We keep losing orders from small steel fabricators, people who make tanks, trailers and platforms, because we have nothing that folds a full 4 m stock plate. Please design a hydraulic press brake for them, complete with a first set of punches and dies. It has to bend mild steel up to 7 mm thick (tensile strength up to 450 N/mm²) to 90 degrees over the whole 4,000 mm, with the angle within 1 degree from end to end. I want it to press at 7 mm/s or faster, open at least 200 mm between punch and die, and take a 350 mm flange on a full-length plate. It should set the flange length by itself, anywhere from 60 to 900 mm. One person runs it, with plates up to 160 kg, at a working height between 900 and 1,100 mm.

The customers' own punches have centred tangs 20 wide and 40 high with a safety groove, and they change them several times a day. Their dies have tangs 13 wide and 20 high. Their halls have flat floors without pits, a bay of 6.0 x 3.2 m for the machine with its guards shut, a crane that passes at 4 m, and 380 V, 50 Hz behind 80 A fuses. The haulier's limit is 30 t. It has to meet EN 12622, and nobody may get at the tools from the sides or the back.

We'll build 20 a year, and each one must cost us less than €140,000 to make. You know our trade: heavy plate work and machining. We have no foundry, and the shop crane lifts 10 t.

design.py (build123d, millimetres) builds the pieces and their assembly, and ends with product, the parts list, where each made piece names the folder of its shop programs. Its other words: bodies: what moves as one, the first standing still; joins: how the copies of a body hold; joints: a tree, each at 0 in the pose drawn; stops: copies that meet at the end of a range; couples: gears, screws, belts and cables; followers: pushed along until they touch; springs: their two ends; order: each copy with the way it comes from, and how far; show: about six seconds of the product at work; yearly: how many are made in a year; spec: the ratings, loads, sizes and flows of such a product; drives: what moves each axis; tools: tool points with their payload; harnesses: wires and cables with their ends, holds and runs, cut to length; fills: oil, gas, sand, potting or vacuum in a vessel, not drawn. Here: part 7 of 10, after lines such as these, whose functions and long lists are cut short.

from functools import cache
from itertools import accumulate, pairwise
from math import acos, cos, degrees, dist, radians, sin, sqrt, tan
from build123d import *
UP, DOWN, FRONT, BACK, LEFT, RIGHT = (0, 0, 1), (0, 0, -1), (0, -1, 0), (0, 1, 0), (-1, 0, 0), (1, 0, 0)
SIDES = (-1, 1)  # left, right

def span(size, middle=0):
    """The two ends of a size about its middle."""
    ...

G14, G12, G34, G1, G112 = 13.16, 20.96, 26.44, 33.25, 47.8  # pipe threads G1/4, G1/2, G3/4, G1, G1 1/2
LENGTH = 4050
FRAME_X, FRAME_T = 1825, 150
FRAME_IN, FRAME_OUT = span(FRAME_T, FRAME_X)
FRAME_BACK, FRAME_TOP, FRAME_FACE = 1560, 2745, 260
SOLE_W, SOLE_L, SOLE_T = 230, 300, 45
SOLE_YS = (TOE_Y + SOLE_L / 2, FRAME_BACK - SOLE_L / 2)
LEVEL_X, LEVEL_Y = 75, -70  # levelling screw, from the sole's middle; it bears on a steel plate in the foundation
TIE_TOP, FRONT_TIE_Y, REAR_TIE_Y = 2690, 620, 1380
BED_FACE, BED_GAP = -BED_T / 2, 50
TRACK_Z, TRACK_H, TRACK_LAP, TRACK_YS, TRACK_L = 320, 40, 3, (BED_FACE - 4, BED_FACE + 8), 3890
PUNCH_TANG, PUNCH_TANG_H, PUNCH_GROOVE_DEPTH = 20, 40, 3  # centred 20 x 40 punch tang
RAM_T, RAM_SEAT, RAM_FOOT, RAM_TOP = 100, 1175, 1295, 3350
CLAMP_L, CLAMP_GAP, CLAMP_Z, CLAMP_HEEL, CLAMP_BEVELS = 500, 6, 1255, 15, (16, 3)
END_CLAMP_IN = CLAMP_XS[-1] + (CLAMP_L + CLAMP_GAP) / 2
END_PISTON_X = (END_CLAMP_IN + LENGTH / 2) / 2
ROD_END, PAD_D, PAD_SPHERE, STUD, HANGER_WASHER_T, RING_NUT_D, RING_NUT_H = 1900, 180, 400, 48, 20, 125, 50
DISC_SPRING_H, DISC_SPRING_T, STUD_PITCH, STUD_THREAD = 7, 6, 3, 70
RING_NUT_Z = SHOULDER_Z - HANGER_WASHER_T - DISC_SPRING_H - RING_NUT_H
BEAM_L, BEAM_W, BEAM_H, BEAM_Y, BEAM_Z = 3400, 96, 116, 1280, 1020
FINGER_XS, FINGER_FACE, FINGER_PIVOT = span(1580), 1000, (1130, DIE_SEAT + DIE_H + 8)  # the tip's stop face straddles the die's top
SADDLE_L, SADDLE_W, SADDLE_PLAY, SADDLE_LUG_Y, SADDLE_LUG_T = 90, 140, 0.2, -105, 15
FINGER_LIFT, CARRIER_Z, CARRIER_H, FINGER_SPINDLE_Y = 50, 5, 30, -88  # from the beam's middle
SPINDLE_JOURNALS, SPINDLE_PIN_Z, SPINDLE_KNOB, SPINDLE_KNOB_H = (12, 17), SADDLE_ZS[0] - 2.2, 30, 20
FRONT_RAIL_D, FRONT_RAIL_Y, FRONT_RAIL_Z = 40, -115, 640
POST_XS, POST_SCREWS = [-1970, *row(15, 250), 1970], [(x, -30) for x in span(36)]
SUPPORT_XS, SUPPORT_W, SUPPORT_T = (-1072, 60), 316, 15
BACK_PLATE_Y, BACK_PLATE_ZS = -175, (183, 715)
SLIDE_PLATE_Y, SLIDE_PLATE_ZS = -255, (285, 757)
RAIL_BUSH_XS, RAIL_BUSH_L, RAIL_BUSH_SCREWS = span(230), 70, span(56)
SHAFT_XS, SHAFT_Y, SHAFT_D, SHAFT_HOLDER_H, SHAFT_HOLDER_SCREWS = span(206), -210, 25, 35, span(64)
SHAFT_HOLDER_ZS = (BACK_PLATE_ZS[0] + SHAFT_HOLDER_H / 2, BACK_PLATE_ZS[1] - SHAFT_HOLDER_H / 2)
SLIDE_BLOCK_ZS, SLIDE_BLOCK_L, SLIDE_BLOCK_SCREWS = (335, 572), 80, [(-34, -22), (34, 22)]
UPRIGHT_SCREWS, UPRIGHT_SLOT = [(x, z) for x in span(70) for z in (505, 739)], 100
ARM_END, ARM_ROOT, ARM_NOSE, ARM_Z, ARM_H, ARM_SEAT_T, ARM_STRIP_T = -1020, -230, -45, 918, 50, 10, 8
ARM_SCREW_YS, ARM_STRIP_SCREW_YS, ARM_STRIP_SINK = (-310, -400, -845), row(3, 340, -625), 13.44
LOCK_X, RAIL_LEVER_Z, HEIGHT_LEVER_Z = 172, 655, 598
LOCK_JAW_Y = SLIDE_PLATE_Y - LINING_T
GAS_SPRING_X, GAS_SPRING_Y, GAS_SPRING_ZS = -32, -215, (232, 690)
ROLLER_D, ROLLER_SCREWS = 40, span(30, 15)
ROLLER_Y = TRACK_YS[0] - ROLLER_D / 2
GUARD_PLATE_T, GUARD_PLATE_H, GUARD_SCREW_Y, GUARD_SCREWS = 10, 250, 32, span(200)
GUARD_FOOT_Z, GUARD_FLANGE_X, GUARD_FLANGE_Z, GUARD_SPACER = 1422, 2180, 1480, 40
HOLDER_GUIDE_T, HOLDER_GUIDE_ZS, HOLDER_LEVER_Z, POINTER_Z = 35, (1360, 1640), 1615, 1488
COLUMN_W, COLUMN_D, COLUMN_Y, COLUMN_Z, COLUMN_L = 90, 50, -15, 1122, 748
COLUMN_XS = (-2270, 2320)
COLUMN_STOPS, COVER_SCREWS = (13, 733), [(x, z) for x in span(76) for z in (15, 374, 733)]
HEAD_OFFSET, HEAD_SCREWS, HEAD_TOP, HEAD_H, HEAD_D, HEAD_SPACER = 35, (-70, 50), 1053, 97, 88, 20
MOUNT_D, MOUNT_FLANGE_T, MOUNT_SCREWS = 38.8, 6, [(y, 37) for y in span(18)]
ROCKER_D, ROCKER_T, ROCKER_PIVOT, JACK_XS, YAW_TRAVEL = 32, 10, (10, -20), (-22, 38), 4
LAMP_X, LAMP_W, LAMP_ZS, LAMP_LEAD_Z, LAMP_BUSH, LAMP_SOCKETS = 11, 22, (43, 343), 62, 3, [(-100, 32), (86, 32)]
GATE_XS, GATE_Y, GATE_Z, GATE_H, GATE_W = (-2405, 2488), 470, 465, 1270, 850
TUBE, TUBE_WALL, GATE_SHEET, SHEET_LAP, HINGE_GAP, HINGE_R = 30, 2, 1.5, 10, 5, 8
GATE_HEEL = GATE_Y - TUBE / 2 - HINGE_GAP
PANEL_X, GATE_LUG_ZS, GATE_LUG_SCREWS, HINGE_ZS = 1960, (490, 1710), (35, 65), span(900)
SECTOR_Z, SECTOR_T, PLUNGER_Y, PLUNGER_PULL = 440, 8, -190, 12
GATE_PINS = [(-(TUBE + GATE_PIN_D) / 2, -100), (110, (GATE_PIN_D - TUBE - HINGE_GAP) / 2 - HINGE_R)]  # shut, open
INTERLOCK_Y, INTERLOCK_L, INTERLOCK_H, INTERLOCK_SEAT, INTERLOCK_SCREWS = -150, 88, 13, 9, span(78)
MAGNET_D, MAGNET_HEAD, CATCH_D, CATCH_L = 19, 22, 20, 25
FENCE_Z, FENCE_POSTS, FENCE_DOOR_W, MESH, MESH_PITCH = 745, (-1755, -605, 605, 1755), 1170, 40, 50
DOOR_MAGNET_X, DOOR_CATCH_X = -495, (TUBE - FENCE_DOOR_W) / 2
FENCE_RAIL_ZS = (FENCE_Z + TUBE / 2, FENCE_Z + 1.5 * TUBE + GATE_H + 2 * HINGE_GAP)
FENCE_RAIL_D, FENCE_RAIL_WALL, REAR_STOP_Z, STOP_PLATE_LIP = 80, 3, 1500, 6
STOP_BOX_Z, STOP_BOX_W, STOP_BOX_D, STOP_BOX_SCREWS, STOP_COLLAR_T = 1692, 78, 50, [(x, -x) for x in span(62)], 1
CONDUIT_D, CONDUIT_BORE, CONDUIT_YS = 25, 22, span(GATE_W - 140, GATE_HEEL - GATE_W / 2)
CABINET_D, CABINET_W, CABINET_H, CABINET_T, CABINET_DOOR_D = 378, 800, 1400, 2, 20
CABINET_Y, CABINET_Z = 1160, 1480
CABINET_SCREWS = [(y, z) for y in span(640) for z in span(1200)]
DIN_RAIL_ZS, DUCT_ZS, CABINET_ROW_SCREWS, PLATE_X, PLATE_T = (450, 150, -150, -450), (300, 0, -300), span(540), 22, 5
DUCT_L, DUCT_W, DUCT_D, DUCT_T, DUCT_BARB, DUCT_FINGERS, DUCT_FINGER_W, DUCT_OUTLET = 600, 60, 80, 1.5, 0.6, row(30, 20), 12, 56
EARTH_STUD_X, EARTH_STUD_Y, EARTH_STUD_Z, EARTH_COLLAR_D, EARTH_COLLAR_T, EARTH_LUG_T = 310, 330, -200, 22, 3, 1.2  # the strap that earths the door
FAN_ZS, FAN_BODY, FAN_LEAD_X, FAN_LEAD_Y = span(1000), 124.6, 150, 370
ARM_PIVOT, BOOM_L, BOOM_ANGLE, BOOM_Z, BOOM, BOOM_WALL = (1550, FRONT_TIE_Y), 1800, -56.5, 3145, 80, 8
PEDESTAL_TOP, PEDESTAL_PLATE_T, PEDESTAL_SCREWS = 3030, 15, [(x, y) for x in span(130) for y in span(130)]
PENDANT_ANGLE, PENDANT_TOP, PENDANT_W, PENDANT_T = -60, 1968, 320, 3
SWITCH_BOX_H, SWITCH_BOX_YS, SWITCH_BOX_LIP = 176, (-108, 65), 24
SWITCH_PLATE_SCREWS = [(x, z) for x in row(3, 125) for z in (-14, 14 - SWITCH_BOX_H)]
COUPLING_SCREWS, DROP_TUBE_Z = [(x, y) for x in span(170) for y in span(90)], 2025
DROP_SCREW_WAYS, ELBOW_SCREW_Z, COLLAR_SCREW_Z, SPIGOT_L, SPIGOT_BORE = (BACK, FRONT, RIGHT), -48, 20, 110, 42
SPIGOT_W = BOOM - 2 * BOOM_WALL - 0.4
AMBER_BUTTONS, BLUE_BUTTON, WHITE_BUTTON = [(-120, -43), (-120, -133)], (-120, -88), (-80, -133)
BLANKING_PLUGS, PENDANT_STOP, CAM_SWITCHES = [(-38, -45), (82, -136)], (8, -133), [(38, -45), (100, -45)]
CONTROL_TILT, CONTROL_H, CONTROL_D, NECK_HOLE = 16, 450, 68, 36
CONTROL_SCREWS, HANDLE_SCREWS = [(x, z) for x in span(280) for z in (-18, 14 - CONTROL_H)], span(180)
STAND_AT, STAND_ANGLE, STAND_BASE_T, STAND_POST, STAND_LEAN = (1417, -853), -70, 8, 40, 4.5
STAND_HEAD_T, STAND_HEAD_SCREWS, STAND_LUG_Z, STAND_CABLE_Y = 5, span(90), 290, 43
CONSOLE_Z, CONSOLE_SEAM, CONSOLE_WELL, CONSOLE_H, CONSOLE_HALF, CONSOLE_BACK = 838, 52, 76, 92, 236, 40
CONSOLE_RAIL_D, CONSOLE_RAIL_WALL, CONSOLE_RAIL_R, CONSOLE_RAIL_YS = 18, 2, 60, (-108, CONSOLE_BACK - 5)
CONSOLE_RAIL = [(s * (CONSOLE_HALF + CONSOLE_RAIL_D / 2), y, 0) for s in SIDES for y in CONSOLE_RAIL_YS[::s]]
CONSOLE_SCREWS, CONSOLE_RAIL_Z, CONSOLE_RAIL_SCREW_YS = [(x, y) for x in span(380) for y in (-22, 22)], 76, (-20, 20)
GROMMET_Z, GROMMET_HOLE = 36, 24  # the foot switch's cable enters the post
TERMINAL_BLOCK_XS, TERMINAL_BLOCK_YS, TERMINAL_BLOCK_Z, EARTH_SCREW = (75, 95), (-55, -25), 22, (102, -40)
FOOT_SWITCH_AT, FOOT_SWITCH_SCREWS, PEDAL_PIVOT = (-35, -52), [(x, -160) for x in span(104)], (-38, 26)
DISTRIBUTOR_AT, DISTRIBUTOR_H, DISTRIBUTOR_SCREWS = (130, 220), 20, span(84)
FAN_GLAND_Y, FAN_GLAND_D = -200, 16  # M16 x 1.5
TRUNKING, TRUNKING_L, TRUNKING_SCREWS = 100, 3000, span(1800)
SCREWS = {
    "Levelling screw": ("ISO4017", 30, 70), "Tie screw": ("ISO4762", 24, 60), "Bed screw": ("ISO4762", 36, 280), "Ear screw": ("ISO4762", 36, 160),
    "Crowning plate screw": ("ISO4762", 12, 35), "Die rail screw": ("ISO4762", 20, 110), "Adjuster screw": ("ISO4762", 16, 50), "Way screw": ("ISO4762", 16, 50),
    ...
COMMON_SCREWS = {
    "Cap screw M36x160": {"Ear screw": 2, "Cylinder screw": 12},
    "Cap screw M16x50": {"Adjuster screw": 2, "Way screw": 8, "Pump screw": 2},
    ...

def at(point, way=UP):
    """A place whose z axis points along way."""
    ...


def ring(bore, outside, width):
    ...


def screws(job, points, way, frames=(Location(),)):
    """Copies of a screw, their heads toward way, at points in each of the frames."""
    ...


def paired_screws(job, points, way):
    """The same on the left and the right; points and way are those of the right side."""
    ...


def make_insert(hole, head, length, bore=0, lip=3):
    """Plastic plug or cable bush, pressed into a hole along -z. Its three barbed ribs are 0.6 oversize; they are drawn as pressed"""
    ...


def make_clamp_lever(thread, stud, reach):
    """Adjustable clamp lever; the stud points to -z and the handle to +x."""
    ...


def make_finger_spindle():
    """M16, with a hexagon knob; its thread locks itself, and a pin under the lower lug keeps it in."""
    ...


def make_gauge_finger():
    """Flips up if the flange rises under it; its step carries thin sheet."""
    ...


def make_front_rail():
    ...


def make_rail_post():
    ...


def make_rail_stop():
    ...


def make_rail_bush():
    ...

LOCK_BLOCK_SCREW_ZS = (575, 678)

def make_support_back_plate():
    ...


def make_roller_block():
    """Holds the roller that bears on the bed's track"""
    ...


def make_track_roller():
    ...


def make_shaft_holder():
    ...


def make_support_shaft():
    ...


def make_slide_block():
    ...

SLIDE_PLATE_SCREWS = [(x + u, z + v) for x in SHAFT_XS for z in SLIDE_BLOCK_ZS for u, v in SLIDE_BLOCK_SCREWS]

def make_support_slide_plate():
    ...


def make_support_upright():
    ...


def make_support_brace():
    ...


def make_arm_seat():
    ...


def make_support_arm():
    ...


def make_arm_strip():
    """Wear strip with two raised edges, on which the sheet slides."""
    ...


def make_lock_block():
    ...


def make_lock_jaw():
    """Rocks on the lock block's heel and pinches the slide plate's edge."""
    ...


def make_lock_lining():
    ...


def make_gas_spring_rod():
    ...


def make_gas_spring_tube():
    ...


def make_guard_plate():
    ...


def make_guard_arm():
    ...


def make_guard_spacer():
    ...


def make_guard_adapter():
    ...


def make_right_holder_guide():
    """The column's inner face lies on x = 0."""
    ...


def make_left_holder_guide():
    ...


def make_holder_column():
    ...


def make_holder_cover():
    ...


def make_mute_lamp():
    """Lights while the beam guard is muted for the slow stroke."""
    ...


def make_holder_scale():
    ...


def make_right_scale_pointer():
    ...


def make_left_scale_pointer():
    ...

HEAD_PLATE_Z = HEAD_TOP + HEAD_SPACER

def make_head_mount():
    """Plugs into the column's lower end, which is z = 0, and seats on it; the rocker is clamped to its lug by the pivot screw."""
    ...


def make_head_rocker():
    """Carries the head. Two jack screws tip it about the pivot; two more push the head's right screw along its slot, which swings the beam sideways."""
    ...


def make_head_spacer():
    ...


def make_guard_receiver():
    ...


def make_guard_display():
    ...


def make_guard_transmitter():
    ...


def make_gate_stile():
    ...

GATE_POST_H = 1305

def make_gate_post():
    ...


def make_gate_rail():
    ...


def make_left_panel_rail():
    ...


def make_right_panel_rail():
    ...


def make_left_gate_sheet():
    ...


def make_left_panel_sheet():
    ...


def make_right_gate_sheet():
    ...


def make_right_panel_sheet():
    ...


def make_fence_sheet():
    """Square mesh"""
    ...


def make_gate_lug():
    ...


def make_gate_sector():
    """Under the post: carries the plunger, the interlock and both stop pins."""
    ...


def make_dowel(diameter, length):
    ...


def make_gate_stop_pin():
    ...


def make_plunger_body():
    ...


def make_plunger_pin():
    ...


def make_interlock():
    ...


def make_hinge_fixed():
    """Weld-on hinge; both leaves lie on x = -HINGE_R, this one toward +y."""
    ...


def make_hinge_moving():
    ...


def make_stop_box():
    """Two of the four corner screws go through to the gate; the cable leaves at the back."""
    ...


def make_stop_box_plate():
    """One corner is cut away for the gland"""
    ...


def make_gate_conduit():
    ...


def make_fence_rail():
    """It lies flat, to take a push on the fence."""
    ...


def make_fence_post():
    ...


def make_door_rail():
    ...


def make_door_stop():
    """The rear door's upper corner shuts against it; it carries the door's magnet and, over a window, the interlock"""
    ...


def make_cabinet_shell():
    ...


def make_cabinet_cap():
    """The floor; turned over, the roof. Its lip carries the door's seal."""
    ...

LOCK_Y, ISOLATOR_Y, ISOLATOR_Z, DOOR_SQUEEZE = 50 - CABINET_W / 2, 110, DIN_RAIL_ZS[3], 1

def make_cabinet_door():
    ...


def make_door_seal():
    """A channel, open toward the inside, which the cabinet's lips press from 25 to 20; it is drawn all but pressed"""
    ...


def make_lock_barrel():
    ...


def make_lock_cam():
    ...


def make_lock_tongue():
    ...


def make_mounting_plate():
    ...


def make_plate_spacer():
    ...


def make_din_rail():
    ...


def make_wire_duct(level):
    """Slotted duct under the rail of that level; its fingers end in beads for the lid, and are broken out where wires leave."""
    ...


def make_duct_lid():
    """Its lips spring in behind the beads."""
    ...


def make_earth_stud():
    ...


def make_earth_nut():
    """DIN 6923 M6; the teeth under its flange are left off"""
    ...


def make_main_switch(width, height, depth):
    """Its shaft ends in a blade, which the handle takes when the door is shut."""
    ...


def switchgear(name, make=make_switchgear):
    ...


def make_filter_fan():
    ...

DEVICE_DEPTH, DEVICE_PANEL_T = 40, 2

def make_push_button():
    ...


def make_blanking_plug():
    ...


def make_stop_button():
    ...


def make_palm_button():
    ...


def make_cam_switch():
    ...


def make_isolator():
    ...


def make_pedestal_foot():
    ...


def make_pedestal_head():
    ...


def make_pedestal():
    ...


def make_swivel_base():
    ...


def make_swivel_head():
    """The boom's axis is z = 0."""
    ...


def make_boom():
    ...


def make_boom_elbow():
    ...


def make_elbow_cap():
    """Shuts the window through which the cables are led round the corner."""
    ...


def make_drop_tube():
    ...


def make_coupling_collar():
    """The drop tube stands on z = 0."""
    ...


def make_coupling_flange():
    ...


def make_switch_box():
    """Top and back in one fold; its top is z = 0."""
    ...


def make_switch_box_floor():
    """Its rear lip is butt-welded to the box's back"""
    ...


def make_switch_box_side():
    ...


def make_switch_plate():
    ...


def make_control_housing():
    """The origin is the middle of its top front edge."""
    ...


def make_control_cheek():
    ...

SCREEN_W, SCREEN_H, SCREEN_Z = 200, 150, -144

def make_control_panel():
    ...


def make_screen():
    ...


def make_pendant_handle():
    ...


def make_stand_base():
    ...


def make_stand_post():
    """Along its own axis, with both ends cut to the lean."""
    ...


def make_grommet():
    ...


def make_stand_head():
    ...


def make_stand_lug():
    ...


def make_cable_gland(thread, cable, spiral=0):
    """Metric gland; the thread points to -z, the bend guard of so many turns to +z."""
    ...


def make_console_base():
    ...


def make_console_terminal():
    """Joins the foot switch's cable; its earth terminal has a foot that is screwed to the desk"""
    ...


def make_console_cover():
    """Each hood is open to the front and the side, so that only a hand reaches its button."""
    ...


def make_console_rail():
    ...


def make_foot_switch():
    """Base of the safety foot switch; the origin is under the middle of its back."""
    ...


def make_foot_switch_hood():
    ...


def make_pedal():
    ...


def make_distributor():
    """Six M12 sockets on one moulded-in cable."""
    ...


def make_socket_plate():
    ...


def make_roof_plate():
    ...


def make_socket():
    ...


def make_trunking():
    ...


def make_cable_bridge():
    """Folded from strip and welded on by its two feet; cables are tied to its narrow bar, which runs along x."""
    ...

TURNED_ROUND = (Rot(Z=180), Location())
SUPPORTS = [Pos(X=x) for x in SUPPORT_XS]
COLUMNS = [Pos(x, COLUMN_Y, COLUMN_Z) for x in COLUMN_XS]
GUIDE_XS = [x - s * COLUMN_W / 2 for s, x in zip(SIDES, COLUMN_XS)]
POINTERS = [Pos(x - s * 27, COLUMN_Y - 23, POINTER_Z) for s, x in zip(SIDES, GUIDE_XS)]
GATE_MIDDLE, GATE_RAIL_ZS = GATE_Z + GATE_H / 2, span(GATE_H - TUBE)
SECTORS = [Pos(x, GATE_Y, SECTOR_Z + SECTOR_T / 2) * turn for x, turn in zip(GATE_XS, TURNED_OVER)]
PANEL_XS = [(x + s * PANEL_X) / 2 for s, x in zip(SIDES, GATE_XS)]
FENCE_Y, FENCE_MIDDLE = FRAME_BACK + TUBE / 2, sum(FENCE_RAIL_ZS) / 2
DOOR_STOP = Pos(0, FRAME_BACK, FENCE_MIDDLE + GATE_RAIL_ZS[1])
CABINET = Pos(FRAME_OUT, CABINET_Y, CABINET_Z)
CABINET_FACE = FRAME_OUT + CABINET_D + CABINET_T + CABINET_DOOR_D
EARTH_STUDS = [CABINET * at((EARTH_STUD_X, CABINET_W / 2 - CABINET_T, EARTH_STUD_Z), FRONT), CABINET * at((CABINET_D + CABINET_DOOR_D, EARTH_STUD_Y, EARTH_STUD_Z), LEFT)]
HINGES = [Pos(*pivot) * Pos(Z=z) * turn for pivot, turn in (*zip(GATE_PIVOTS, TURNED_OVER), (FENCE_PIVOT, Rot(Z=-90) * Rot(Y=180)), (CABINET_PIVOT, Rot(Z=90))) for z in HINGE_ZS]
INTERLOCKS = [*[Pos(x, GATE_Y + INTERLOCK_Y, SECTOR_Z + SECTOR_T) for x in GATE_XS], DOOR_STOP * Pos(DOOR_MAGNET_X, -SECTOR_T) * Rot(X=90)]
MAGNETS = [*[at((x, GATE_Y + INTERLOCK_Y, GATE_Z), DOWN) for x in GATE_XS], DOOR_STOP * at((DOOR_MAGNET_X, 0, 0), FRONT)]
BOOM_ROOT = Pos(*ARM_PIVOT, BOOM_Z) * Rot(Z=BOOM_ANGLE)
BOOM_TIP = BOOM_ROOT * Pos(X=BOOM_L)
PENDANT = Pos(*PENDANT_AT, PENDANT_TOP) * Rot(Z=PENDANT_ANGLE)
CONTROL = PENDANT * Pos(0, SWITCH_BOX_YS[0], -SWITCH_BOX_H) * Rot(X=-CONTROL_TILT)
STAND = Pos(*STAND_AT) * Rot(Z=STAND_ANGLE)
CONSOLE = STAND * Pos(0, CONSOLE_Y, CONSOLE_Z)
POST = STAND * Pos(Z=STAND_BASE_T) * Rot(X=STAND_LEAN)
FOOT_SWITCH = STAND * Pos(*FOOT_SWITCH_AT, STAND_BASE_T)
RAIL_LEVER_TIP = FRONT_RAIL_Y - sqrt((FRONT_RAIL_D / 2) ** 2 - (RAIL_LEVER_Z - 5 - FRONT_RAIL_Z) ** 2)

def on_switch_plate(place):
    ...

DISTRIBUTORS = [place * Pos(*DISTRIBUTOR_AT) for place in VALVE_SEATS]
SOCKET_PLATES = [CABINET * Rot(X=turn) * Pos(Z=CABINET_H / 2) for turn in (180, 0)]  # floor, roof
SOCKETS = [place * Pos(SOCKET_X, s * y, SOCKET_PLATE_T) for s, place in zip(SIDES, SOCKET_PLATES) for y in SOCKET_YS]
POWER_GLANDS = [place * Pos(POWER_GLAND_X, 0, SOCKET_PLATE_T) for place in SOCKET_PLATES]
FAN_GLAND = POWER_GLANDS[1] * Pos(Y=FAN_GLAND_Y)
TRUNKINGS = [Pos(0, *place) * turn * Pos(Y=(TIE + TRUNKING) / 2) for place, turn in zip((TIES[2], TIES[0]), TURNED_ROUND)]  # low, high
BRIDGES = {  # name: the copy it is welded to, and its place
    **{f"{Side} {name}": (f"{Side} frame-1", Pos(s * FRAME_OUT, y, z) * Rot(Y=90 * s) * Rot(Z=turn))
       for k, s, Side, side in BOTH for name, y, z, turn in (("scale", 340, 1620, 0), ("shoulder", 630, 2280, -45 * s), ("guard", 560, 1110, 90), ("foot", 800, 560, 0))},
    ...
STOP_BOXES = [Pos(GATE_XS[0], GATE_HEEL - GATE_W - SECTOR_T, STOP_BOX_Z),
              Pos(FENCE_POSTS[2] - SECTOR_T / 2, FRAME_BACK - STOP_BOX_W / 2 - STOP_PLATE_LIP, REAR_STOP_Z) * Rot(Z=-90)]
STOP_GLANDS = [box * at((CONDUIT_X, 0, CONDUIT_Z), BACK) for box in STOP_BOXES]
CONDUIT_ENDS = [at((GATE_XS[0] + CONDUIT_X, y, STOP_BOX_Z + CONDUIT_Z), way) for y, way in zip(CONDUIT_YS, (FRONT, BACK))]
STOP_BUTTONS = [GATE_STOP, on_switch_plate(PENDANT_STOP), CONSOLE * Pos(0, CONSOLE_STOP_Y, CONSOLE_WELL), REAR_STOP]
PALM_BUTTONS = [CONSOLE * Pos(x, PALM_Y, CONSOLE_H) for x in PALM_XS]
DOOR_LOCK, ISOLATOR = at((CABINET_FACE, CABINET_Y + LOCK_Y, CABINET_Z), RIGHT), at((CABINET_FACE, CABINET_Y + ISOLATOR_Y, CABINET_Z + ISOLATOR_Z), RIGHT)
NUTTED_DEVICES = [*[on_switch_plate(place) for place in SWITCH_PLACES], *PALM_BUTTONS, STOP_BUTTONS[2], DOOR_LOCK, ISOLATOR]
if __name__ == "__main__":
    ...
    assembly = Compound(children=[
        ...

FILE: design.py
        *[Pos(x, BEAM_Y + FINGER_SPINDLE_Y, BEAM_Z) * make_finger_spindle() for x in FINGER_XS],  # Finger spindle
        *[at((x - 9, BEAM_Y + FINGER_SPINDLE_Y, BEAM_Z + SPINDLE_PIN_Z), RIGHT) * make_dowel(4.08, 18) for x in FINGER_XS],  # Adjuster pin
        *[Pos(x, *FINGER_PIVOT) * make_gauge_finger() for x in FINGER_XS],  # Gauge finger
        *[at((x - SADDLE_L / 2, *FINGER_PIVOT), RIGHT) * make_dowel(12.05, SADDLE_L) for x in FINGER_XS],  # Finger pin
        *[Pos(x, BEAM_Y + BEAM_W / 2 + 25, BEAM_Z) * Rot(X=-90) * Rot(Z=-90) * make_clamp_lever(10, 25, 80) for x in FINGER_XS],  # Finger lever

        Pos(0, FRONT_RAIL_Y, FRONT_RAIL_Z) * make_front_rail(),  # Front rail-1
        *[Pos(x, FRONT_RAIL_Y, FRONT_RAIL_Z) * make_rail_post() for x in POST_XS],  # Rail post
        *screws("Front rail screw", [(x, BED_FACE - 10.5, FRONT_RAIL_Z) for x in POST_XS], BACK),  # Cap screw M10x50
        *screws("Post screw", [(x + u, BED_FACE - 12, FRONT_RAIL_Z + v) for x in POST_XS for u, v in POST_SCREWS], FRONT),  # Cap screw M8x25
        *[at((s * LENGTH / 2, FRONT_RAIL_Y, FRONT_RAIL_Z), (s, 0, 0)) * make_rail_stop() for s in SIDES],  # Rail stop
        *paired_screws("Rail stop screw", [(LENGTH / 2 + 8, FRONT_RAIL_Y, FRONT_RAIL_Z)], RIGHT),  # Cap screw M10x25
        *[place * Pos(Y=BACK_PLATE_Y) * make_support_back_plate() for place in SUPPORTS],  # Support back plate
        *[place * Pos(x, FRONT_RAIL_Y, FRONT_RAIL_Z) * make_rail_bush() for place in SUPPORTS for x in RAIL_BUSH_XS],  # Rail bush
        *screws("Rail bush screw", [(x, BACK_PLATE_Y, FRONT_RAIL_Z + z) for x in RAIL_BUSH_XS for z in RAIL_BUSH_SCREWS], FRONT, SUPPORTS),  # Cap screw M8x25
        *[place * Pos(sum(ROLLER_SCREWS) / 2, ROLLER_Y, TRACK_Z + 30) * make_roller_block() for place in SUPPORTS],  # Roller block
        *screws("Roller block screw", [(x, BACK_PLATE_Y, TRACK_Z + 30) for x in ROLLER_SCREWS], FRONT, SUPPORTS),  # Cap screw M8x30
        *[place * Pos(sum(ROLLER_SCREWS) / 2, ROLLER_Y, TRACK_Z) * make_track_roller() for place in SUPPORTS],  # Track roller
        *[place * Pos(x, SHAFT_Y, z) * make_shaft_holder() for place in SUPPORTS for x in SHAFT_XS for z in SHAFT_HOLDER_ZS],  # Shaft holder
        *screws("Shaft holder screw", [(x + u, BACK_PLATE_Y - 26, z) for x in SHAFT_XS for z in SHAFT_HOLDER_ZS for u in SHAFT_HOLDER_SCREWS], FRONT, SUPPORTS),  # Shaft holder screw
        *[place * Pos(x, SHAFT_Y, BACK_PLATE_ZS[0]) * make_support_shaft() for place in SUPPORTS for x in SHAFT_XS],  # Support shaft
        *[place * Pos(X=LOCK_X) * make_lock_block() for place in SUPPORTS],  # Lock block
        *screws("Lock block screw", [(LOCK_X, BACK_PLATE_Y + SUPPORT_T, z) for z in LOCK_BLOCK_SCREW_ZS], BACK, SUPPORTS),  # Cap screw M8x30
        *[place * Pos(LOCK_X, LOCK_JAW_Y) * make_lock_jaw() for place in SUPPORTS],  # Lock jaw
        *[place * Pos(LOCK_X, y, HEIGHT_LEVER_Z) * make_lock_lining() for y in (SLIDE_PLATE_Y + SUPPORT_T, LOCK_JAW_Y) for place in SUPPORTS],  # Lock lining
        *[place * Pos(LOCK_X, RAIL_LEVER_TIP - 140, RAIL_LEVER_Z) * Rot(X=90) * Rot(Z=a) * make_clamp_lever(10, 140, 100) for place, a in zip(SUPPORTS, (0, -36))],  # Rail lever
        *[place * Pos(LOCK_X, LOCK_JAW_Y - 10, HEIGHT_LEVER_Z) * Rot(X=90) * Rot(Z=a) * make_clamp_lever(10, 32, 88) for place, a in zip(SUPPORTS, (122, -28))],  # Height lever
        *[place * Pos(GAS_SPRING_X, GAS_SPRING_Y, GAS_SPRING_ZS[0]) * make_gas_spring_rod() for place in SUPPORTS],  # Gas spring rod
        *[place * Pos(GAS_SPRING_X, GAS_SPRING_Y, GAS_SPRING_ZS[1]) * make_gas_spring_tube() for place in SUPPORTS],  # Gas spring tube
        *[place * Pos(x, SHAFT_Y, z) * make_slide_block() for place in SUPPORTS for x in SHAFT_XS for z in SLIDE_BLOCK_ZS],  # Slide block
        *[place * Pos(Y=SLIDE_PLATE_Y) * make_support_slide_plate() for place in SUPPORTS],  # Support slide plate
        *screws("Slide block screw", [(x, SLIDE_PLATE_Y + 8, z) for x, z in SLIDE_PLATE_SCREWS], FRONT, SUPPORTS),  # Cap screw M8x20
        *[place * Pos(Y=SLIDE_PLATE_Y) * make_support_upright() for place in SUPPORTS],  # Support upright
        *screws("Upright screw", [(x, SLIDE_PLATE_Y - SUPPORT_T, z) for x, z in UPRIGHT_SCREWS], FRONT, SUPPORTS),  # Upright screw
        *[place * make_support_brace() for place in SUPPORTS],  # Support brace
        *[place * Pos(Z=ARM_Z) * make_arm_seat() for place in SUPPORTS],  # Arm seat
        *[place * Pos(Z=ARM_Z) * make_support_arm() for place in SUPPORTS],  # Support arm
        *screws("Arm screw", [(0, y, ARM_Z - ARM_SEAT_T) for y in ARM_SCREW_YS], DOWN, SUPPORTS),  # Cap screw M8x20
        *[place * Pos(Z=ARM_Z + ARM_H) * make_arm_strip() for place in SUPPORTS],  # Arm strip
        *screws("Arm strip screw", [(0, y, ARM_Z + ARM_H + ARM_STRIP_T) for y in ARM_STRIP_SCREW_YS], UP, SUPPORTS),  # Arm strip screw

        *[Pos(s * (x + GUARD_PLATE_T / 2), 0, z) * make_guard_plate() for x, z in ((LENGTH / 2, GUARD_FOOT_Z), (GUARD_FLANGE_X, GUARD_FLANGE_Z)) for s in SIDES],  # Guard plate
        *[Pos(s * (LENGTH / 2 + GUARD_PLATE_T), -15, GUARD_FOOT_Z) * turn * make_guard_arm() for s, turn in zip(SIDES, TURNED_ROUND)],  # Guard arm
        *paired_screws("Guard foot screw", [(LENGTH / 2 + GUARD_PLATE_T, GUARD_SCREW_Y, GUARD_FOOT_Z + z) for z in GUARD_SCREWS], RIGHT),  # Cap screw M10x25
        *[at((GUARD_FLANGE_X + GUARD_PLATE_T, GUARD_SCREW_Y, GUARD_FLANGE_Z + z), RIGHT) * make_guard_spacer() for z in GUARD_SCREWS],  # Guard spacer
        Pos(GUARD_FLANGE_X + 1.5 * GUARD_PLATE_T + GUARD_SPACER, 0, GUARD_FLANGE_Z) * make_guard_adapter(),  # Guard adapter-1
        Pos(GUIDE_XS[0], COLUMN_Y) * make_left_holder_guide(),  # Left holder guide-1

        Pos(GUIDE_XS[1], COLUMN_Y) * make_right_holder_guide(),  # Right holder guide-1
        *screws("Left guide screw", [(-GUARD_FLANGE_X, GUARD_SCREW_Y, GUARD_FLANGE_Z + z) for z in GUARD_SCREWS], RIGHT),  # Cap screw M10x30
        *screws("Right guide screw", [(GUARD_FLANGE_X, GUARD_SCREW_Y, GUARD_FLANGE_Z + z) for z in GUARD_SCREWS], LEFT),  # Cap screw M10x80
        *[Pos(x - s * 13, COLUMN_Y - 40, HOLDER_LEVER_Z) * Rot(X=90) * Rot(Z=90) * make_clamp_lever(8, 25, 63) for s, x in zip(SIDES, GUIDE_XS)],  # Holder lever
        POINTERS[0] * make_left_scale_pointer(),  # Left scale pointer-1
        POINTERS[1] * make_right_scale_pointer(),  # Right scale pointer-1
        *screws("Pointer screw", [(0, -1, 0)], FRONT, POINTERS),  # Button screw M4x8
        *[place * turn * make_holder_column() for place, turn in zip(COLUMNS, TURNED_ROUND)],  # Holder column
        *[copy for s, place in zip(SIDES, COLUMNS) for copy in screws("Column stop screw", [(-s * (COLUMN_W / 2 + 18), 0, z) for z in COLUMN_STOPS], (-s, 0, 0), [place])],  # Cap screw M6x12
        *[place * Pos(Y=-COLUMN_D / 2 - 1) * turn * make_holder_cover() for place, turn in zip(COLUMNS, TURNED_ROUND)],  # Holder cover
        *[place * Pos(s * LAMP_X, -COLUMN_D / 2) * make_mute_lamp() for s, place in zip(SIDES, COLUMNS)],  # Mute lamp
        *screws("Cover screw", [(x, -COLUMN_D / 2 - 2, z) for x, z in COVER_SCREWS], FRONT, COLUMNS),  # Button screw M4x8
        *[place * Pos(-s * 18, -COLUMN_D / 2 - 2, COLUMN_L / 2) * make_holder_scale() for s, place in zip(SIDES, COLUMNS)],  # Holder scale
        *[place * make_head_mount() for place in COLUMNS],  # Head mount
        *[copy for s, place in zip(SIDES, COLUMNS) for copy in screws("Mount screw", [(s * COLUMN_W / 2, y, z) for y, z in MOUNT_SCREWS], (s, 0, 0), [place])],  # Cap screw M8x20
        *[place * make_head_rocker() for place in COLUMNS],  # Head rocker
        *screws("Pivot screw", [(ROCKER_PIVOT[0], 8 - MOUNT_D / 2, ROCKER_PIVOT[1])], FRONT, COLUMNS),  # Cap screw M8x25
        *screws("Jack screw", [(x, 0, -MOUNT_FLANGE_T - SCREWS["Jack screw"][2]) for x in JACK_XS], DOWN, COLUMNS),  # Jack screw
        *[screw for x in COLUMN_XS for s in SIDES
          for screw in screws("Yaw screw", [(x + HEAD_OFFSET + HEAD_SCREWS[1], COLUMN_Y + s * (3 + SCREWS["Yaw screw"][2]), HEAD_PLATE_Z + ROCKER_T / 2)], (0, s, 0))],  # Cap screw M5x16
        *[Pos(x + HEAD_OFFSET + u, COLUMN_Y, HEAD_TOP) * make_head_spacer() for x in COLUMN_XS for u in HEAD_SCREWS],  # Head spacer
        *screws("Head screw", [(x + HEAD_OFFSET + u, COLUMN_Y, HEAD_PLATE_Z + ROCKER_T) for x in COLUMN_XS for u in HEAD_SCREWS], UP),  # Cap screw M6x50
        Pos(COLUMN_XS[0] + HEAD_OFFSET, COLUMN_Y, HEAD_TOP) * make_guard_receiver(),  # Guard receiver-1
        Pos(COLUMN_XS[0] + HEAD_OFFSET, COLUMN_Y, HEAD_TOP) * make_guard_display(),  # Guard display-1
        Pos(COLUMN_XS[1] + HEAD_OFFSET, COLUMN_Y, HEAD_TOP) * make_guard_transmitter(),  # Guard transmitter-1

        *[Pos(s * PANEL_X, GATE_Y, GATE_MIDDLE) * make_gate_stile() for s in SIDES],  # Gate stile
        *[Pos(x, y, GATE_MIDDLE) * make_gate_stile() for y in (GATE_HEEL - TUBE / 2, GATE_HEEL - GATE_W + TUBE / 2) for x in GATE_XS],  # Gate stile
        *[Pos(x, FENCE_Y, FENCE_MIDDLE) * make_gate_stile() for x in span(FENCE_DOOR_W - TUBE)],  # Gate stile
        *[Pos(x, GATE_Y, SECTOR_Z + SECTOR_T + GATE_POST_H / 2) * make_gate_post() for x in GATE_XS],  # Gate post
        *[Pos(x, GATE_HEEL - GATE_W / 2, GATE_MIDDLE + z) * make_gate_rail() for x in GATE_XS for z in GATE_RAIL_ZS],  # Gate rail
        *[Pos(PANEL_XS[0], GATE_Y, GATE_MIDDLE + z) * make_left_panel_rail() for z in GATE_RAIL_ZS],  # Left panel rail
        *[Pos(PANEL_XS[1], GATE_Y, GATE_MIDDLE + z) * make_right_panel_rail() for z in GATE_RAIL_ZS],  # Right panel rail
        Pos(PANEL_XS[0], GATE_Y + TUBE / 2, GATE_MIDDLE) * Rot(X=-90) * make_left_panel_sheet(),  # Left panel sheet-1
        Pos(PANEL_XS[1], GATE_Y + TUBE / 2, GATE_MIDDLE) * Rot(X=-90) * make_right_panel_sheet(),  # Right panel sheet-1
        Pos(GATE_XS[0] - TUBE / 2, GATE_HEEL - GATE_W / 2, GATE_MIDDLE) * Rot(Z=-90) * Rot(X=90) * make_left_gate_sheet(),  # Left gate sheet-1
        Pos(GATE_XS[1] + TUBE / 2, GATE_HEEL - GATE_W / 2, GATE_MIDDLE) * Rot(Z=90) * Rot(X=90) * make_right_gate_sheet(),  # Right gate sheet-1
        *[Pos(s * (FRAME_OUT + PANEL_X - TUBE / 2) / 2, GATE_Y, z) * make_gate_lug() for s in SIDES for z in GATE_LUG_ZS],  # Gate lug
        *paired_screws("Gate lug screw", [(PANEL_X - TUBE / 2, GATE_Y + y, z) for y in GATE_LUG_SCREWS for z in GATE_LUG_ZS], RIGHT),  # Cap screw M12x65
        *[place * make_gate_sector() for place in SECTORS],  # Gate sector
        *[Pos(x + s * u, GATE_Y + v, SECTOR_Z) * make_gate_stop_pin() for u, v in GATE_PINS for s, x in zip(SIDES, GATE_XS)],  # Gate stop pin
        *[Pos(x, GATE_Y + PLUNGER_Y, SECTOR_Z) * make_plunger_body() for x in GATE_XS],  # Plunger body
        *[Pos(x, GATE_Y + PLUNGER_Y, SECTOR_Z) * make_plunger_pin() for x in GATE_XS],  # Plunger pin
        *[place * make_interlock() for place in INTERLOCKS],  # Interlock
        *screws("Interlock screw", [(x, 0, INTERLOCK_SEAT) for x in INTERLOCK_SCREWS], UP, INTERLOCKS),  # Cap screw M4x16
        *[place * make_insert(MAGNET_D, MAGNET_HEAD, 20, lip=2) for place in MAGNETS],  # Interlock magnet
        *[place * make_hinge_fixed() for place in HINGES],  # Hinge fixed
        *[place * make_hinge_moving() for place in HINGES],  # Hinge moving
        *[place * make_stop_box_plate() for place in STOP_BOXES],  # Stop box plate
        *[place * make_stop_box() for place in STOP_BOXES],  # Stop box
        *screws("Stop box screw", [(x, 6 - STOP_BOX_D, z) for x, z in STOP_BOX_SCREWS], FRONT, STOP_BOXES),  # Stop box screw
        *[place * ring(22.5, 52, STOP_COLLAR_T) for place in STOP_BUTTONS],  # Stop collar
        *[place * make_stop_button() for place in STOP_BUTTONS],  # Stop button
        *[place * make_cable_gland(12, 6) for place in STOP_GLANDS],  # Stop gland
        CONDUIT_ENDS[0] * Rot(X=180) * make_gate_conduit(),  # Gate conduit-1
        *[place * make_insert(CONDUIT_BORE, CONDUIT_D, 12, 12) for place in CONDUIT_ENDS],  # Conduit bush
        *[Pos(0, FRAME_BACK + FENCE_RAIL_D / 2, z) * make_fence_rail() for z in FENCE_RAIL_ZS],  # Fence rail
        *[Pos(x, FENCE_Y, FENCE_MIDDLE) * make_fence_post() for x in FENCE_POSTS],  # Fence post
        *paired_screws("Fence screw", [(FRAME_X, FRAME_BACK + FENCE_RAIL_WALL, z) for z in FENCE_RAIL_ZS], BACK),  # Cap screw M10x25
        *[Pos(0, FENCE_Y, FENCE_MIDDLE + z) * make_door_rail() for z in GATE_RAIL_ZS],  # Door rail
        *[Pos((a + b) / 2, FRAME_BACK + TUBE, FENCE_MIDDLE) * Rot(X=-90) * make_fence_sheet() for a, b in zip(FENCE_POSTS, FENCE_POSTS[1:])],  # Fence sheet
        DOOR_STOP * make_door_stop(),  # Door stop-1
        DOOR_STOP * at((DOOR_CATCH_X, 0, 0), FRONT) * make_dowel(CATCH_D, CATCH_L),  # Door magnet-1

        CABINET * make_cabinet_shell(),  # Cabinet shell-1
        *[CABINET * Rot(X=turn) * Pos(Z=(CABINET_T - CABINET_H) / 2) * make_cabinet_cap() for turn in (0, 180)],  # Cabinet cap
        CABINET * Pos(X=CABINET_D + CABINET_T) * make_cabinet_door(),  # Cabinet door-1
        CABINET * Pos(X=CABINET_D) * make_door_seal(),  # Door seal-1
        DOOR_LOCK * make_lock_barrel(),  # Lock barrel-1
        Pos(CABINET_FACE, CABINET_Y + LOCK_Y, CABINET_Z) * make_lock_cam(),  # Lock cam-1
        Pos(CABINET_FACE, CABINET_Y + LOCK_Y, CABINET_Z) * make_lock_tongue(),  # Lock tongue-1
        *screws("Tongue screw", [(CABINET_FACE - 28, CABINET_Y + LOCK_Y, CABINET_Z)], LEFT),  # Button screw M4x10
        ISOLATOR * make_isolator(),  # Isolator-1
        *[place * at((0, 0, -DEVICE_PANEL_T), DOWN) * ring(22, 28, 8) for place in NUTTED_DEVICES],  # Device nut
        CABINET * Pos(X=PLATE_X) * make_mounting_plate(),  # Mounting plate-1
        *[CABINET * at((CABINET_T, y, z), RIGHT) * make_plate_spacer() for y, z in CABINET_SCREWS],  # Plate spacer
        *screws("Cabinet screw", [(PLATE_X, y, z) for y, z in CABINET_SCREWS], RIGHT, [CABINET]),  # Cabinet screw
        *[CABINET * Pos(PLATE_X, 0, z) * make_din_rail() for z in DIN_RAIL_ZS],  # DIN rail
        CABINET * Pos(PLATE_X, 0, DUCT_ZS[0]) * make_wire_duct(0),  # Upper duct-1
        CABINET * Pos(PLATE_X, 0, DUCT_ZS[1]) * make_wire_duct(1),  # Middle duct-1
        CABINET * Pos(PLATE_X, 0, DUCT_ZS[2]) * make_wire_duct(2),  # Lower duct-1
        *[CABINET * Pos(PLATE_X + DUCT_D, 0, z) * make_duct_lid() for z in DUCT_ZS],  # Duct lid
        *[place * make_earth_stud() for place in EARTH_STUDS],  # Earth stud
        *[place * Pos(Z=EARTH_COLLAR_T + EARTH_LUG_T) * make_earth_nut() for place in EARTH_STUDS],  # Earth nut
        *screws("Row screw", [(PLATE_X + 1, y, z) for y in CABINET_ROW_SCREWS for z in (*DIN_RAIL_ZS, *DUCT_ZS)], RIGHT, [CABINET]),  # Row screw
        *[CABINET * Pos(CABINET_D / 2, CABINET_W / 2, z) * make_filter_fan() for z in FAN_ZS],  # Filter fan
        *switchgear("Main switch", make_main_switch),  # Main switch
        *switchgear("Main fuse"),  # Main fuse
        *switchgear("Contactor"),  # Contactor
        *switchgear("Overload relay"),  # Overload relay
        *switchgear("Star-delta timer"),  # Star-delta timer
        *switchgear("Breaker"),  # Breaker
        *switchgear("Clamp breaker"),  # Clamp breaker
        *switchgear("Control transformer"),  # Control transformer
        *switchgear("Power supply"),  # Power supply
        *switchgear("Servo drive"),  # Servo drive
        *switchgear("Valve amplifier"),  # Valve amplifier
        *switchgear("Safety relay"),  # Safety relay
        *switchgear("Axis module"),  # Axis module
        *switchgear("Terminal strip"),  # Terminal strip
        *switchgear("Mains terminal"),  # Mains terminal
        *switchgear("Motor terminal"),  # Motor terminal
        *switchgear("Fan terminal"),  # Fan terminal

        Pos(*ARM_PIVOT, TIE_TOP) * make_pedestal_foot(),  # Pedestal foot-1
        Pos(*ARM_PIVOT, TIE_TOP + PEDESTAL_PLATE_T) * make_pedestal(),  # Pedestal-1
        Pos(*ARM_PIVOT, PEDESTAL_TOP - PEDESTAL_PLATE_T) * make_pedestal_head(),  # Pedestal head-1
        *screws("Pedestal screw", [(x, y, z + PEDESTAL_PLATE_T) for z in (TIE_TOP, PEDESTAL_TOP) for x, y in PEDESTAL_SCREWS], UP, [Pos(*ARM_PIVOT)]),  # Cap screw M10x30
        Pos(*ARM_PIVOT, PEDESTAL_TOP) * make_swivel_base(),  # Swivel base-1
        BOOM_ROOT * make_swivel_head(),  # Swivel head-1
        BOOM_ROOT * make_boom(),  # Boom-1
        BOOM_TIP * make_boom_elbow(),  # Boom elbow-1
        BOOM_TIP * make_elbow_cap(),  # Elbow cap-1
        BOOM_TIP * make_drop_tube(),  # Drop tube-1
        BOOM_TIP * Pos(Z=DROP_TUBE_Z - BOOM_Z) * make_coupling_collar(),  # Coupling collar-1
        *screws("Boom screw", [(115 - BOOM_L, 48, 0), (-80, 46, 0)], BACK, [BOOM_TIP]),  # Boom screw
        *[screw for way in DROP_SCREW_WAYS for seat, z in ((46, ELBOW_SCREW_Z), (48, DROP_TUBE_Z + COLLAR_SCREW_Z - BOOM_Z))
          for screw in screws("Boom screw", [Vector(0, 0, z) + Vector(way) * seat], way, [BOOM_TIP])],  # Boom screw
        PENDANT * make_coupling_flange(),  # Coupling flange-1
        *screws("Coupling screw", [(x, y, -PENDANT_T) for x, y in COUPLING_SCREWS], DOWN, [PENDANT]),  # Cap screw M6x12
        PENDANT * make_switch_box(),  # Switch box-1
        PENDANT * make_switch_box_floor(),  # Switch box floor-1
        *[PENDANT * Pos(X=x) * make_switch_box_side() for x in span(PENDANT_W - PENDANT_T)],  # Switch box side
        PENDANT * Pos(Y=SWITCH_BOX_YS[0]) * make_switch_plate(),  # Switch plate-1
        *screws("Switch plate screw", [(x, SWITCH_BOX_YS[0] - 2, z) for x, z in SWITCH_PLATE_SCREWS], FRONT, [PENDANT]),  # Button screw M4x8
        *[on_switch_plate(place) * make_push_button() for place in AMBER_BUTTONS],  # Amber button
        on_switch_plate(BLUE_BUTTON) * make_push_button(),  # Blue button-1
        on_switch_plate(WHITE_BUTTON) * make_push_button(),  # White button-1
        *[on_switch_plate(place) * make_blanking_plug() for place in BLANKING_PLUGS],  # Blanking plug
        *[on_switch_plate(place) * make_cam_switch() for place in CAM_SWITCHES],  # Cam switch
        CONTROL * make_control_housing(),  # Control housing-1
        *[CONTROL * Pos(X=x) * make_control_cheek() for x in span(PENDANT_W - PENDANT_T)],  # Control cheek
        CONTROL * make_control_panel(),  # Control panel-1
        CONTROL * Pos(Z=SCREEN_Z) * make_screen(),  # Screen-1
        *screws("Control screw", [(x, -5, z) for x, z in CONTROL_SCREWS], FRONT, [CONTROL]),  # Button screw M4x10
        CONTROL * Pos(0, CONTROL_D / 2, -CONTROL_H) * make_pendant_handle(),  # Pendant handle-1
        *screws("Handle screw", [(x, CONTROL_D / 2, PENDANT_T - CONTROL_H) for x in HANDLE_SCREWS], UP, [CONTROL]),  # Cap screw M6x12

        STAND * make_stand_base(),  # Stand base-1
        POST * make_stand_post(),  # Stand post-1
        POST * Pos(0, STAND_CABLE_Y, STAND_LUG_Z) * make_stand_lug(),  # Stand lug-1
        POST * at((0, STAND_CABLE_Y, STAND_LUG_Z), DOWN) * make_cable_gland(25, 14, 8),  # Spiral gland-1
        POST * at((0, -STAND_POST / 2, GROMMET_Z), FRONT) * make_grommet(),  # Grommet-1
        CONSOLE * Pos(Z=12) * make_insert(25, 30, 20, 19),  # Cable bush-1
        CONSOLE * make_stand_head(),  # Stand head-1
        CONSOLE * make_console_base(),  # Console base-1
        CONSOLE * Pos(Z=TERMINAL_BLOCK_Z) * make_console_terminal(),  # Console terminal-1
        *screws("Earth screw", [(*EARTH_SCREW, TERMINAL_BLOCK_Z + 1.5)], UP, [CONSOLE]),  # Earth screw
        *screws("Stand head screw", [(x, 0, -STAND_HEAD_T) for x in STAND_HEAD_SCREWS], DOWN, [CONSOLE]),  # Cap screw M6x16
        CONSOLE * at((0, STAND_CABLE_Y, 0), DOWN) * make_cable_gland(25, 14),  # Console gland-1
        CONSOLE * make_console_cover(),  # Console cover-1
        *screws("Console screw", [(x, y, 0) for x, y in CONSOLE_SCREWS], DOWN, [CONSOLE]),  # Console screw
        CONSOLE * Pos(Z=CONSOLE_RAIL_Z) * make_console_rail(),  # Console rail-1
        *[CONSOLE * Pos(Z=CONSOLE_RAIL_Z) * at(CONSOLE_RAIL[end], BACK) * make_insert(CONSOLE_RAIL_D - 2 * CONSOLE_RAIL_WALL, CONSOLE_RAIL_D, 10) for end in (0, -1)],  # Tube cap
        *[CONSOLE * screw for screw in paired_screws("Console rail screw", [(CONSOLE_HALF + 18, y, CONSOLE_RAIL_Z) for y in CONSOLE_RAIL_SCREW_YS], RIGHT)],  # Console rail screw
        *[place * make_palm_button() for place in PALM_BUTTONS],  # Palm button
        FOOT_SWITCH * make_foot_switch(),  # Foot switch-1
        FOOT_SWITCH * make_foot_switch_hood(),  # Foot switch hood-1
        *screws("Hood screw", [(x, -70, 8) for x in span(100)], DOWN, [FOOT_SWITCH]),  # Cap screw M5x50
        FOOT_SWITCH * Pos(0, *PEDAL_PIVOT) * make_pedal(),  # Pedal-1
        *screws("Foot switch screw", [(x, y, 4) for x, y in FOOT_SWITCH_SCREWS], UP, [FOOT_SWITCH]),  # Button screw M6x12

        *[place * make_distributor() for place in DISTRIBUTORS],  # Distributor
        *screws("Distributor screw", [(x, 0, DISTRIBUTOR_H) for x in DISTRIBUTOR_SCREWS], UP, DISTRIBUTORS),  # Distributor screw
        SOCKET_PLATES[0] * make_socket_plate(),  # Socket plate-1
        SOCKET_PLATES[1] * make_roof_plate(),  # Roof plate-1
        *[place * make_socket() for place in SOCKETS],  # Socket
        POWER_GLANDS[0] * make_cable_gland(40, 27),  # Mains gland-1
        POWER_GLANDS[1] * make_cable_gland(40, 22),  # Motor gland-1
        FAN_GLAND * make_cable_gland(FAN_GLAND_D, 6),  # Fan gland-1
        *[place * make_trunking() for place in TRUNKINGS],  # Trunking
        *screws("Trunking screw", [(x, 1 - TRUNKING / 2, 0) for x in TRUNKING_SCREWS], BACK, TRUNKINGS),  # Button screw M6x12
        *[place * make_cable_bridge() for base, place in BRIDGES.values()],  # Cable bridge
    ])


# The product

BLUE, BEIGE, ORANGE, YELLOW, SIGNAL = "#33689f paint", "#b5b096 paint", "#ee9608 paint", "#f9b512 paint", "#ef5a14 paint"
LIGHT_GREY, MID_GREY, DARK_GREY, BRIGHT, BLACKENED, ALLOY = "#b9b7b0 paint", "#63635f paint", "#33373a paint", "steel", "blackened steel", "aluminium"
S355, S235, DC01, C45, CRMO = "structural steel S355", "mild steel S235", "steel DC01", "steel C45", "alloy steel 42CrMo4"
AL6061, AL6063, AL5052 = "aluminium 6061-T6", "aluminium 6063-T6", "aluminium 5052-H32"

MADE = [
    (S355, BEIGE, "Left frame, Right frame, Sole, Cylinder flange, Bed front plate, Bed rear plate, Bed spacer, Ear spacer, Table"),
    (S235, BEIGE, "Front tie, Rear tie, Tie plate, Bed skirt, Crowning plate, Rail post, Scale bow, Bow foot, Deck, Tank shell, Tank end, Tank baffle, Tank top, "
                  "Tank cover, Tank port, Suction port, Drain boss, Prefill pipe, Pipe flange, Pipe stand, Left carriage, Right carriage, Beam shelf, "
                  "Pedestal foot, Pedestal, Pedestal head, Cable bridge"),
    (C45, BEIGE, "Adjuster bracket"),
    (S355, BLUE, "Ram, Shoulder plate, Gib, Gib keeper"),
    (C45, BLUE, "Left cylinder, Right cylinder, Guide bar, Clamp bar"),
    (CRMO, BLUE, "Gland"),
    (S235, BLUE, "Left reader bracket, Right reader bracket"),
    (C45, BRIGHT, "Crowning wedge, Crown scale, Die rail, Die clamp bar, Adjuster spindle, Way, Hanger washer, Ring nut, Safety key, Gauge finger, Rail stop, Arm strip"),
    (S235, BRIGHT, "Gib shim, Keeper shim, Cross shim"),
    ("brass C360", "brass", "Bow steady"),
    (C45, BLACKENED, "Clamp plate, Left clamp plate, Right clamp plate, Wedge screw, Manifold, Pump block, Nut housing, Front bearing block, "
                     "Rear bearing block, Bearing cap, Finger carrier, Finger spindle"),
    (S355, "#3c3e42 steel", "Roller track, Gauge beam"),
    (S235, DARK_GREY, "Cross tube, Cross plate, Drive channel, Channel end"),
    (CRMO, BRIGHT, "Die, Punch, Clamp piston, Thrust pad"),
    (CRMO, BLACKENED, "Adjuster lever"),
    (CRMO, "chrome", "Piston"),
    ("hardened shaft steel", BRIGHT, "Front rail, Support shaft"),
    ("PTFE slideway liner", "#3f6b66 plastic", "Guide liner, Gib liner"),
    (S235, BLACKENED, "Oil pipe, Pump pipe, Cooler pipe, Return pipe, Clamp pipe"),
    (S235, "zinc steel", "Guard spacer, Plate spacer, Mounting plate"),
    ("rubber NBR", "black rubber", "Tank gasket"),
    (S235, ORANGE, "Support back plate, Support slide plate, Support upright, Support brace, Arm seat, Roller block, Lock block, Lock jaw, Gate stile, Gate post, "
                   "Gate rail, Left panel rail, Right panel rail, Gate lug, Gate sector, Gate stop pin, Stop box plate, Fence rail, Fence post, Door rail, Door stop"),
    (DC01, ORANGE, "Left panel sheet, Right panel sheet, Left gate sheet, Right gate sheet, Fence sheet, Belt cover"),
    (S235, YELLOW, "Guard plate, Guard arm, Guard adapter"),
    (AL5052, YELLOW, "Holder cover"),
    (AL5052, ALLOY, "Data plate, Holder scale"),
    (AL6063, ALLOY, "Support arm, Holder column"),
    (AL6063, LIGHT_GREY, "Boom, Drop tube"),
    (AL6061, ALLOY, "Left holder guide, Right holder guide, Head mount, Head rocker, Head spacer, Finger saddle"),
    (DC01, LIGHT_GREY, "Cabinet shell, Cabinet cap, Cabinet door, Switch box, Switch box floor, Switch box side, Control housing, Control cheek"),
    (S235, LIGHT_GREY, "Gate conduit, Socket plate, Roof plate"),
    (DC01, MID_GREY, "Switch plate"),
    (DC01, DARK_GREY, "Left scale pointer, Right scale pointer, Rear apron"),
    (S235, DARK_GREY, "Stand base, Stand post, Stand head, Stand lug"),
    ("stainless steel 304", "stainless steel", "Console rail"),
]


def thread(male, diameter, pitch, start, way, length):
    return {"male": male, "d": diameter, "pitch": pitch, "from": list(start), "to": [p + w * length for p, w in zip(start, way)]}


def listed(job):
    """The piece that does a job, and how many of its copies come before that job's."""
    for name, jobs in COMMON_SCREWS.items():
        if job in jobs:
            return name, sum(list(jobs.values())[:list(jobs).index(job)])
    return job, 0


def spigot_threads(screw_z):
    return [thread(False, 8, 1.25, (x * SPIGOT_BORE / 2, y * SPIGOT_BORE / 2, screw_z), (x, y, z), (SPIGOT_W - SPIGOT_BORE) / 2) for x, y, z in DROP_SCREW_WAYS]


def bought(name, finish, grams, *threads, material="steel", **more):
    return {"bought": name, "finish": finish, "material": material, "grams": grams, **({"threads": list(threads)} if threads else {}), **more}


ORIGIN, BLACK, ZINC, VALVE_BLUE = (0, 0, 0), "black plastic", "zinc steel", "#4d7690 paint"
G14_STUD, G12_STUD, CARTRIDGE_STUD = thread(True, G14, 1.337, ORIGIN, DOWN, 12), thread(True, G12, 1.814, ORIGIN, DOWN, 12), thread(True, 22.23, 1.814, ORIGIN, DOWN, 14)
GLAND_STUD = thread(True, 25, 1.5, ORIGIN, DOWN, 8)
COOLER_UNIT = "air-blast oil cooler, 26 bar, with thermostat and a fan on an external-rotor motor 220 V 110 W 2500 rpm"  # it sheds about 4 kW at 30 K over the air
PIECES = {name: {"folder": name.lower().replace(" ", "_"), "material": material, "finish": finish} for material, finish, names in MADE for name in names.split(", ")}
PIECES["Piston"]["threads"] = [thread(True, STUD, STUD_PITCH, (0, 0, RING_NUT_Z - ROD_END), UP, STUD_THREAD)]
PIECES["Ring nut"]["threads"] = [thread(False, STUD, STUD_PITCH, ORIGIN, UP, RING_NUT_H)]
PIECES["Clamp piston"]["threads"] = [thread(True, 16, 2, (0, 0, -4), DOWN, 16)]

for name, x in (("Clamp plate", 0), ("Left clamp plate", END_CLAMP_IN - END_PISTON_X), ("Right clamp plate", END_PISTON_X - END_CLAMP_IN)):
    PIECES[name]["threads"] = [thread(False, 16, 2, (x, -PUNCH_TANG / 2, CLAMP_Z - RAM_SEAT), FRONT, 24)]
PIECES["Sole"]["threads"] = [thread(False, 30, 3.5, (LEVEL_X, y + LEVEL_Y, SOLE_T / 2), DOWN, SOLE_T) for y in SOLE_YS]
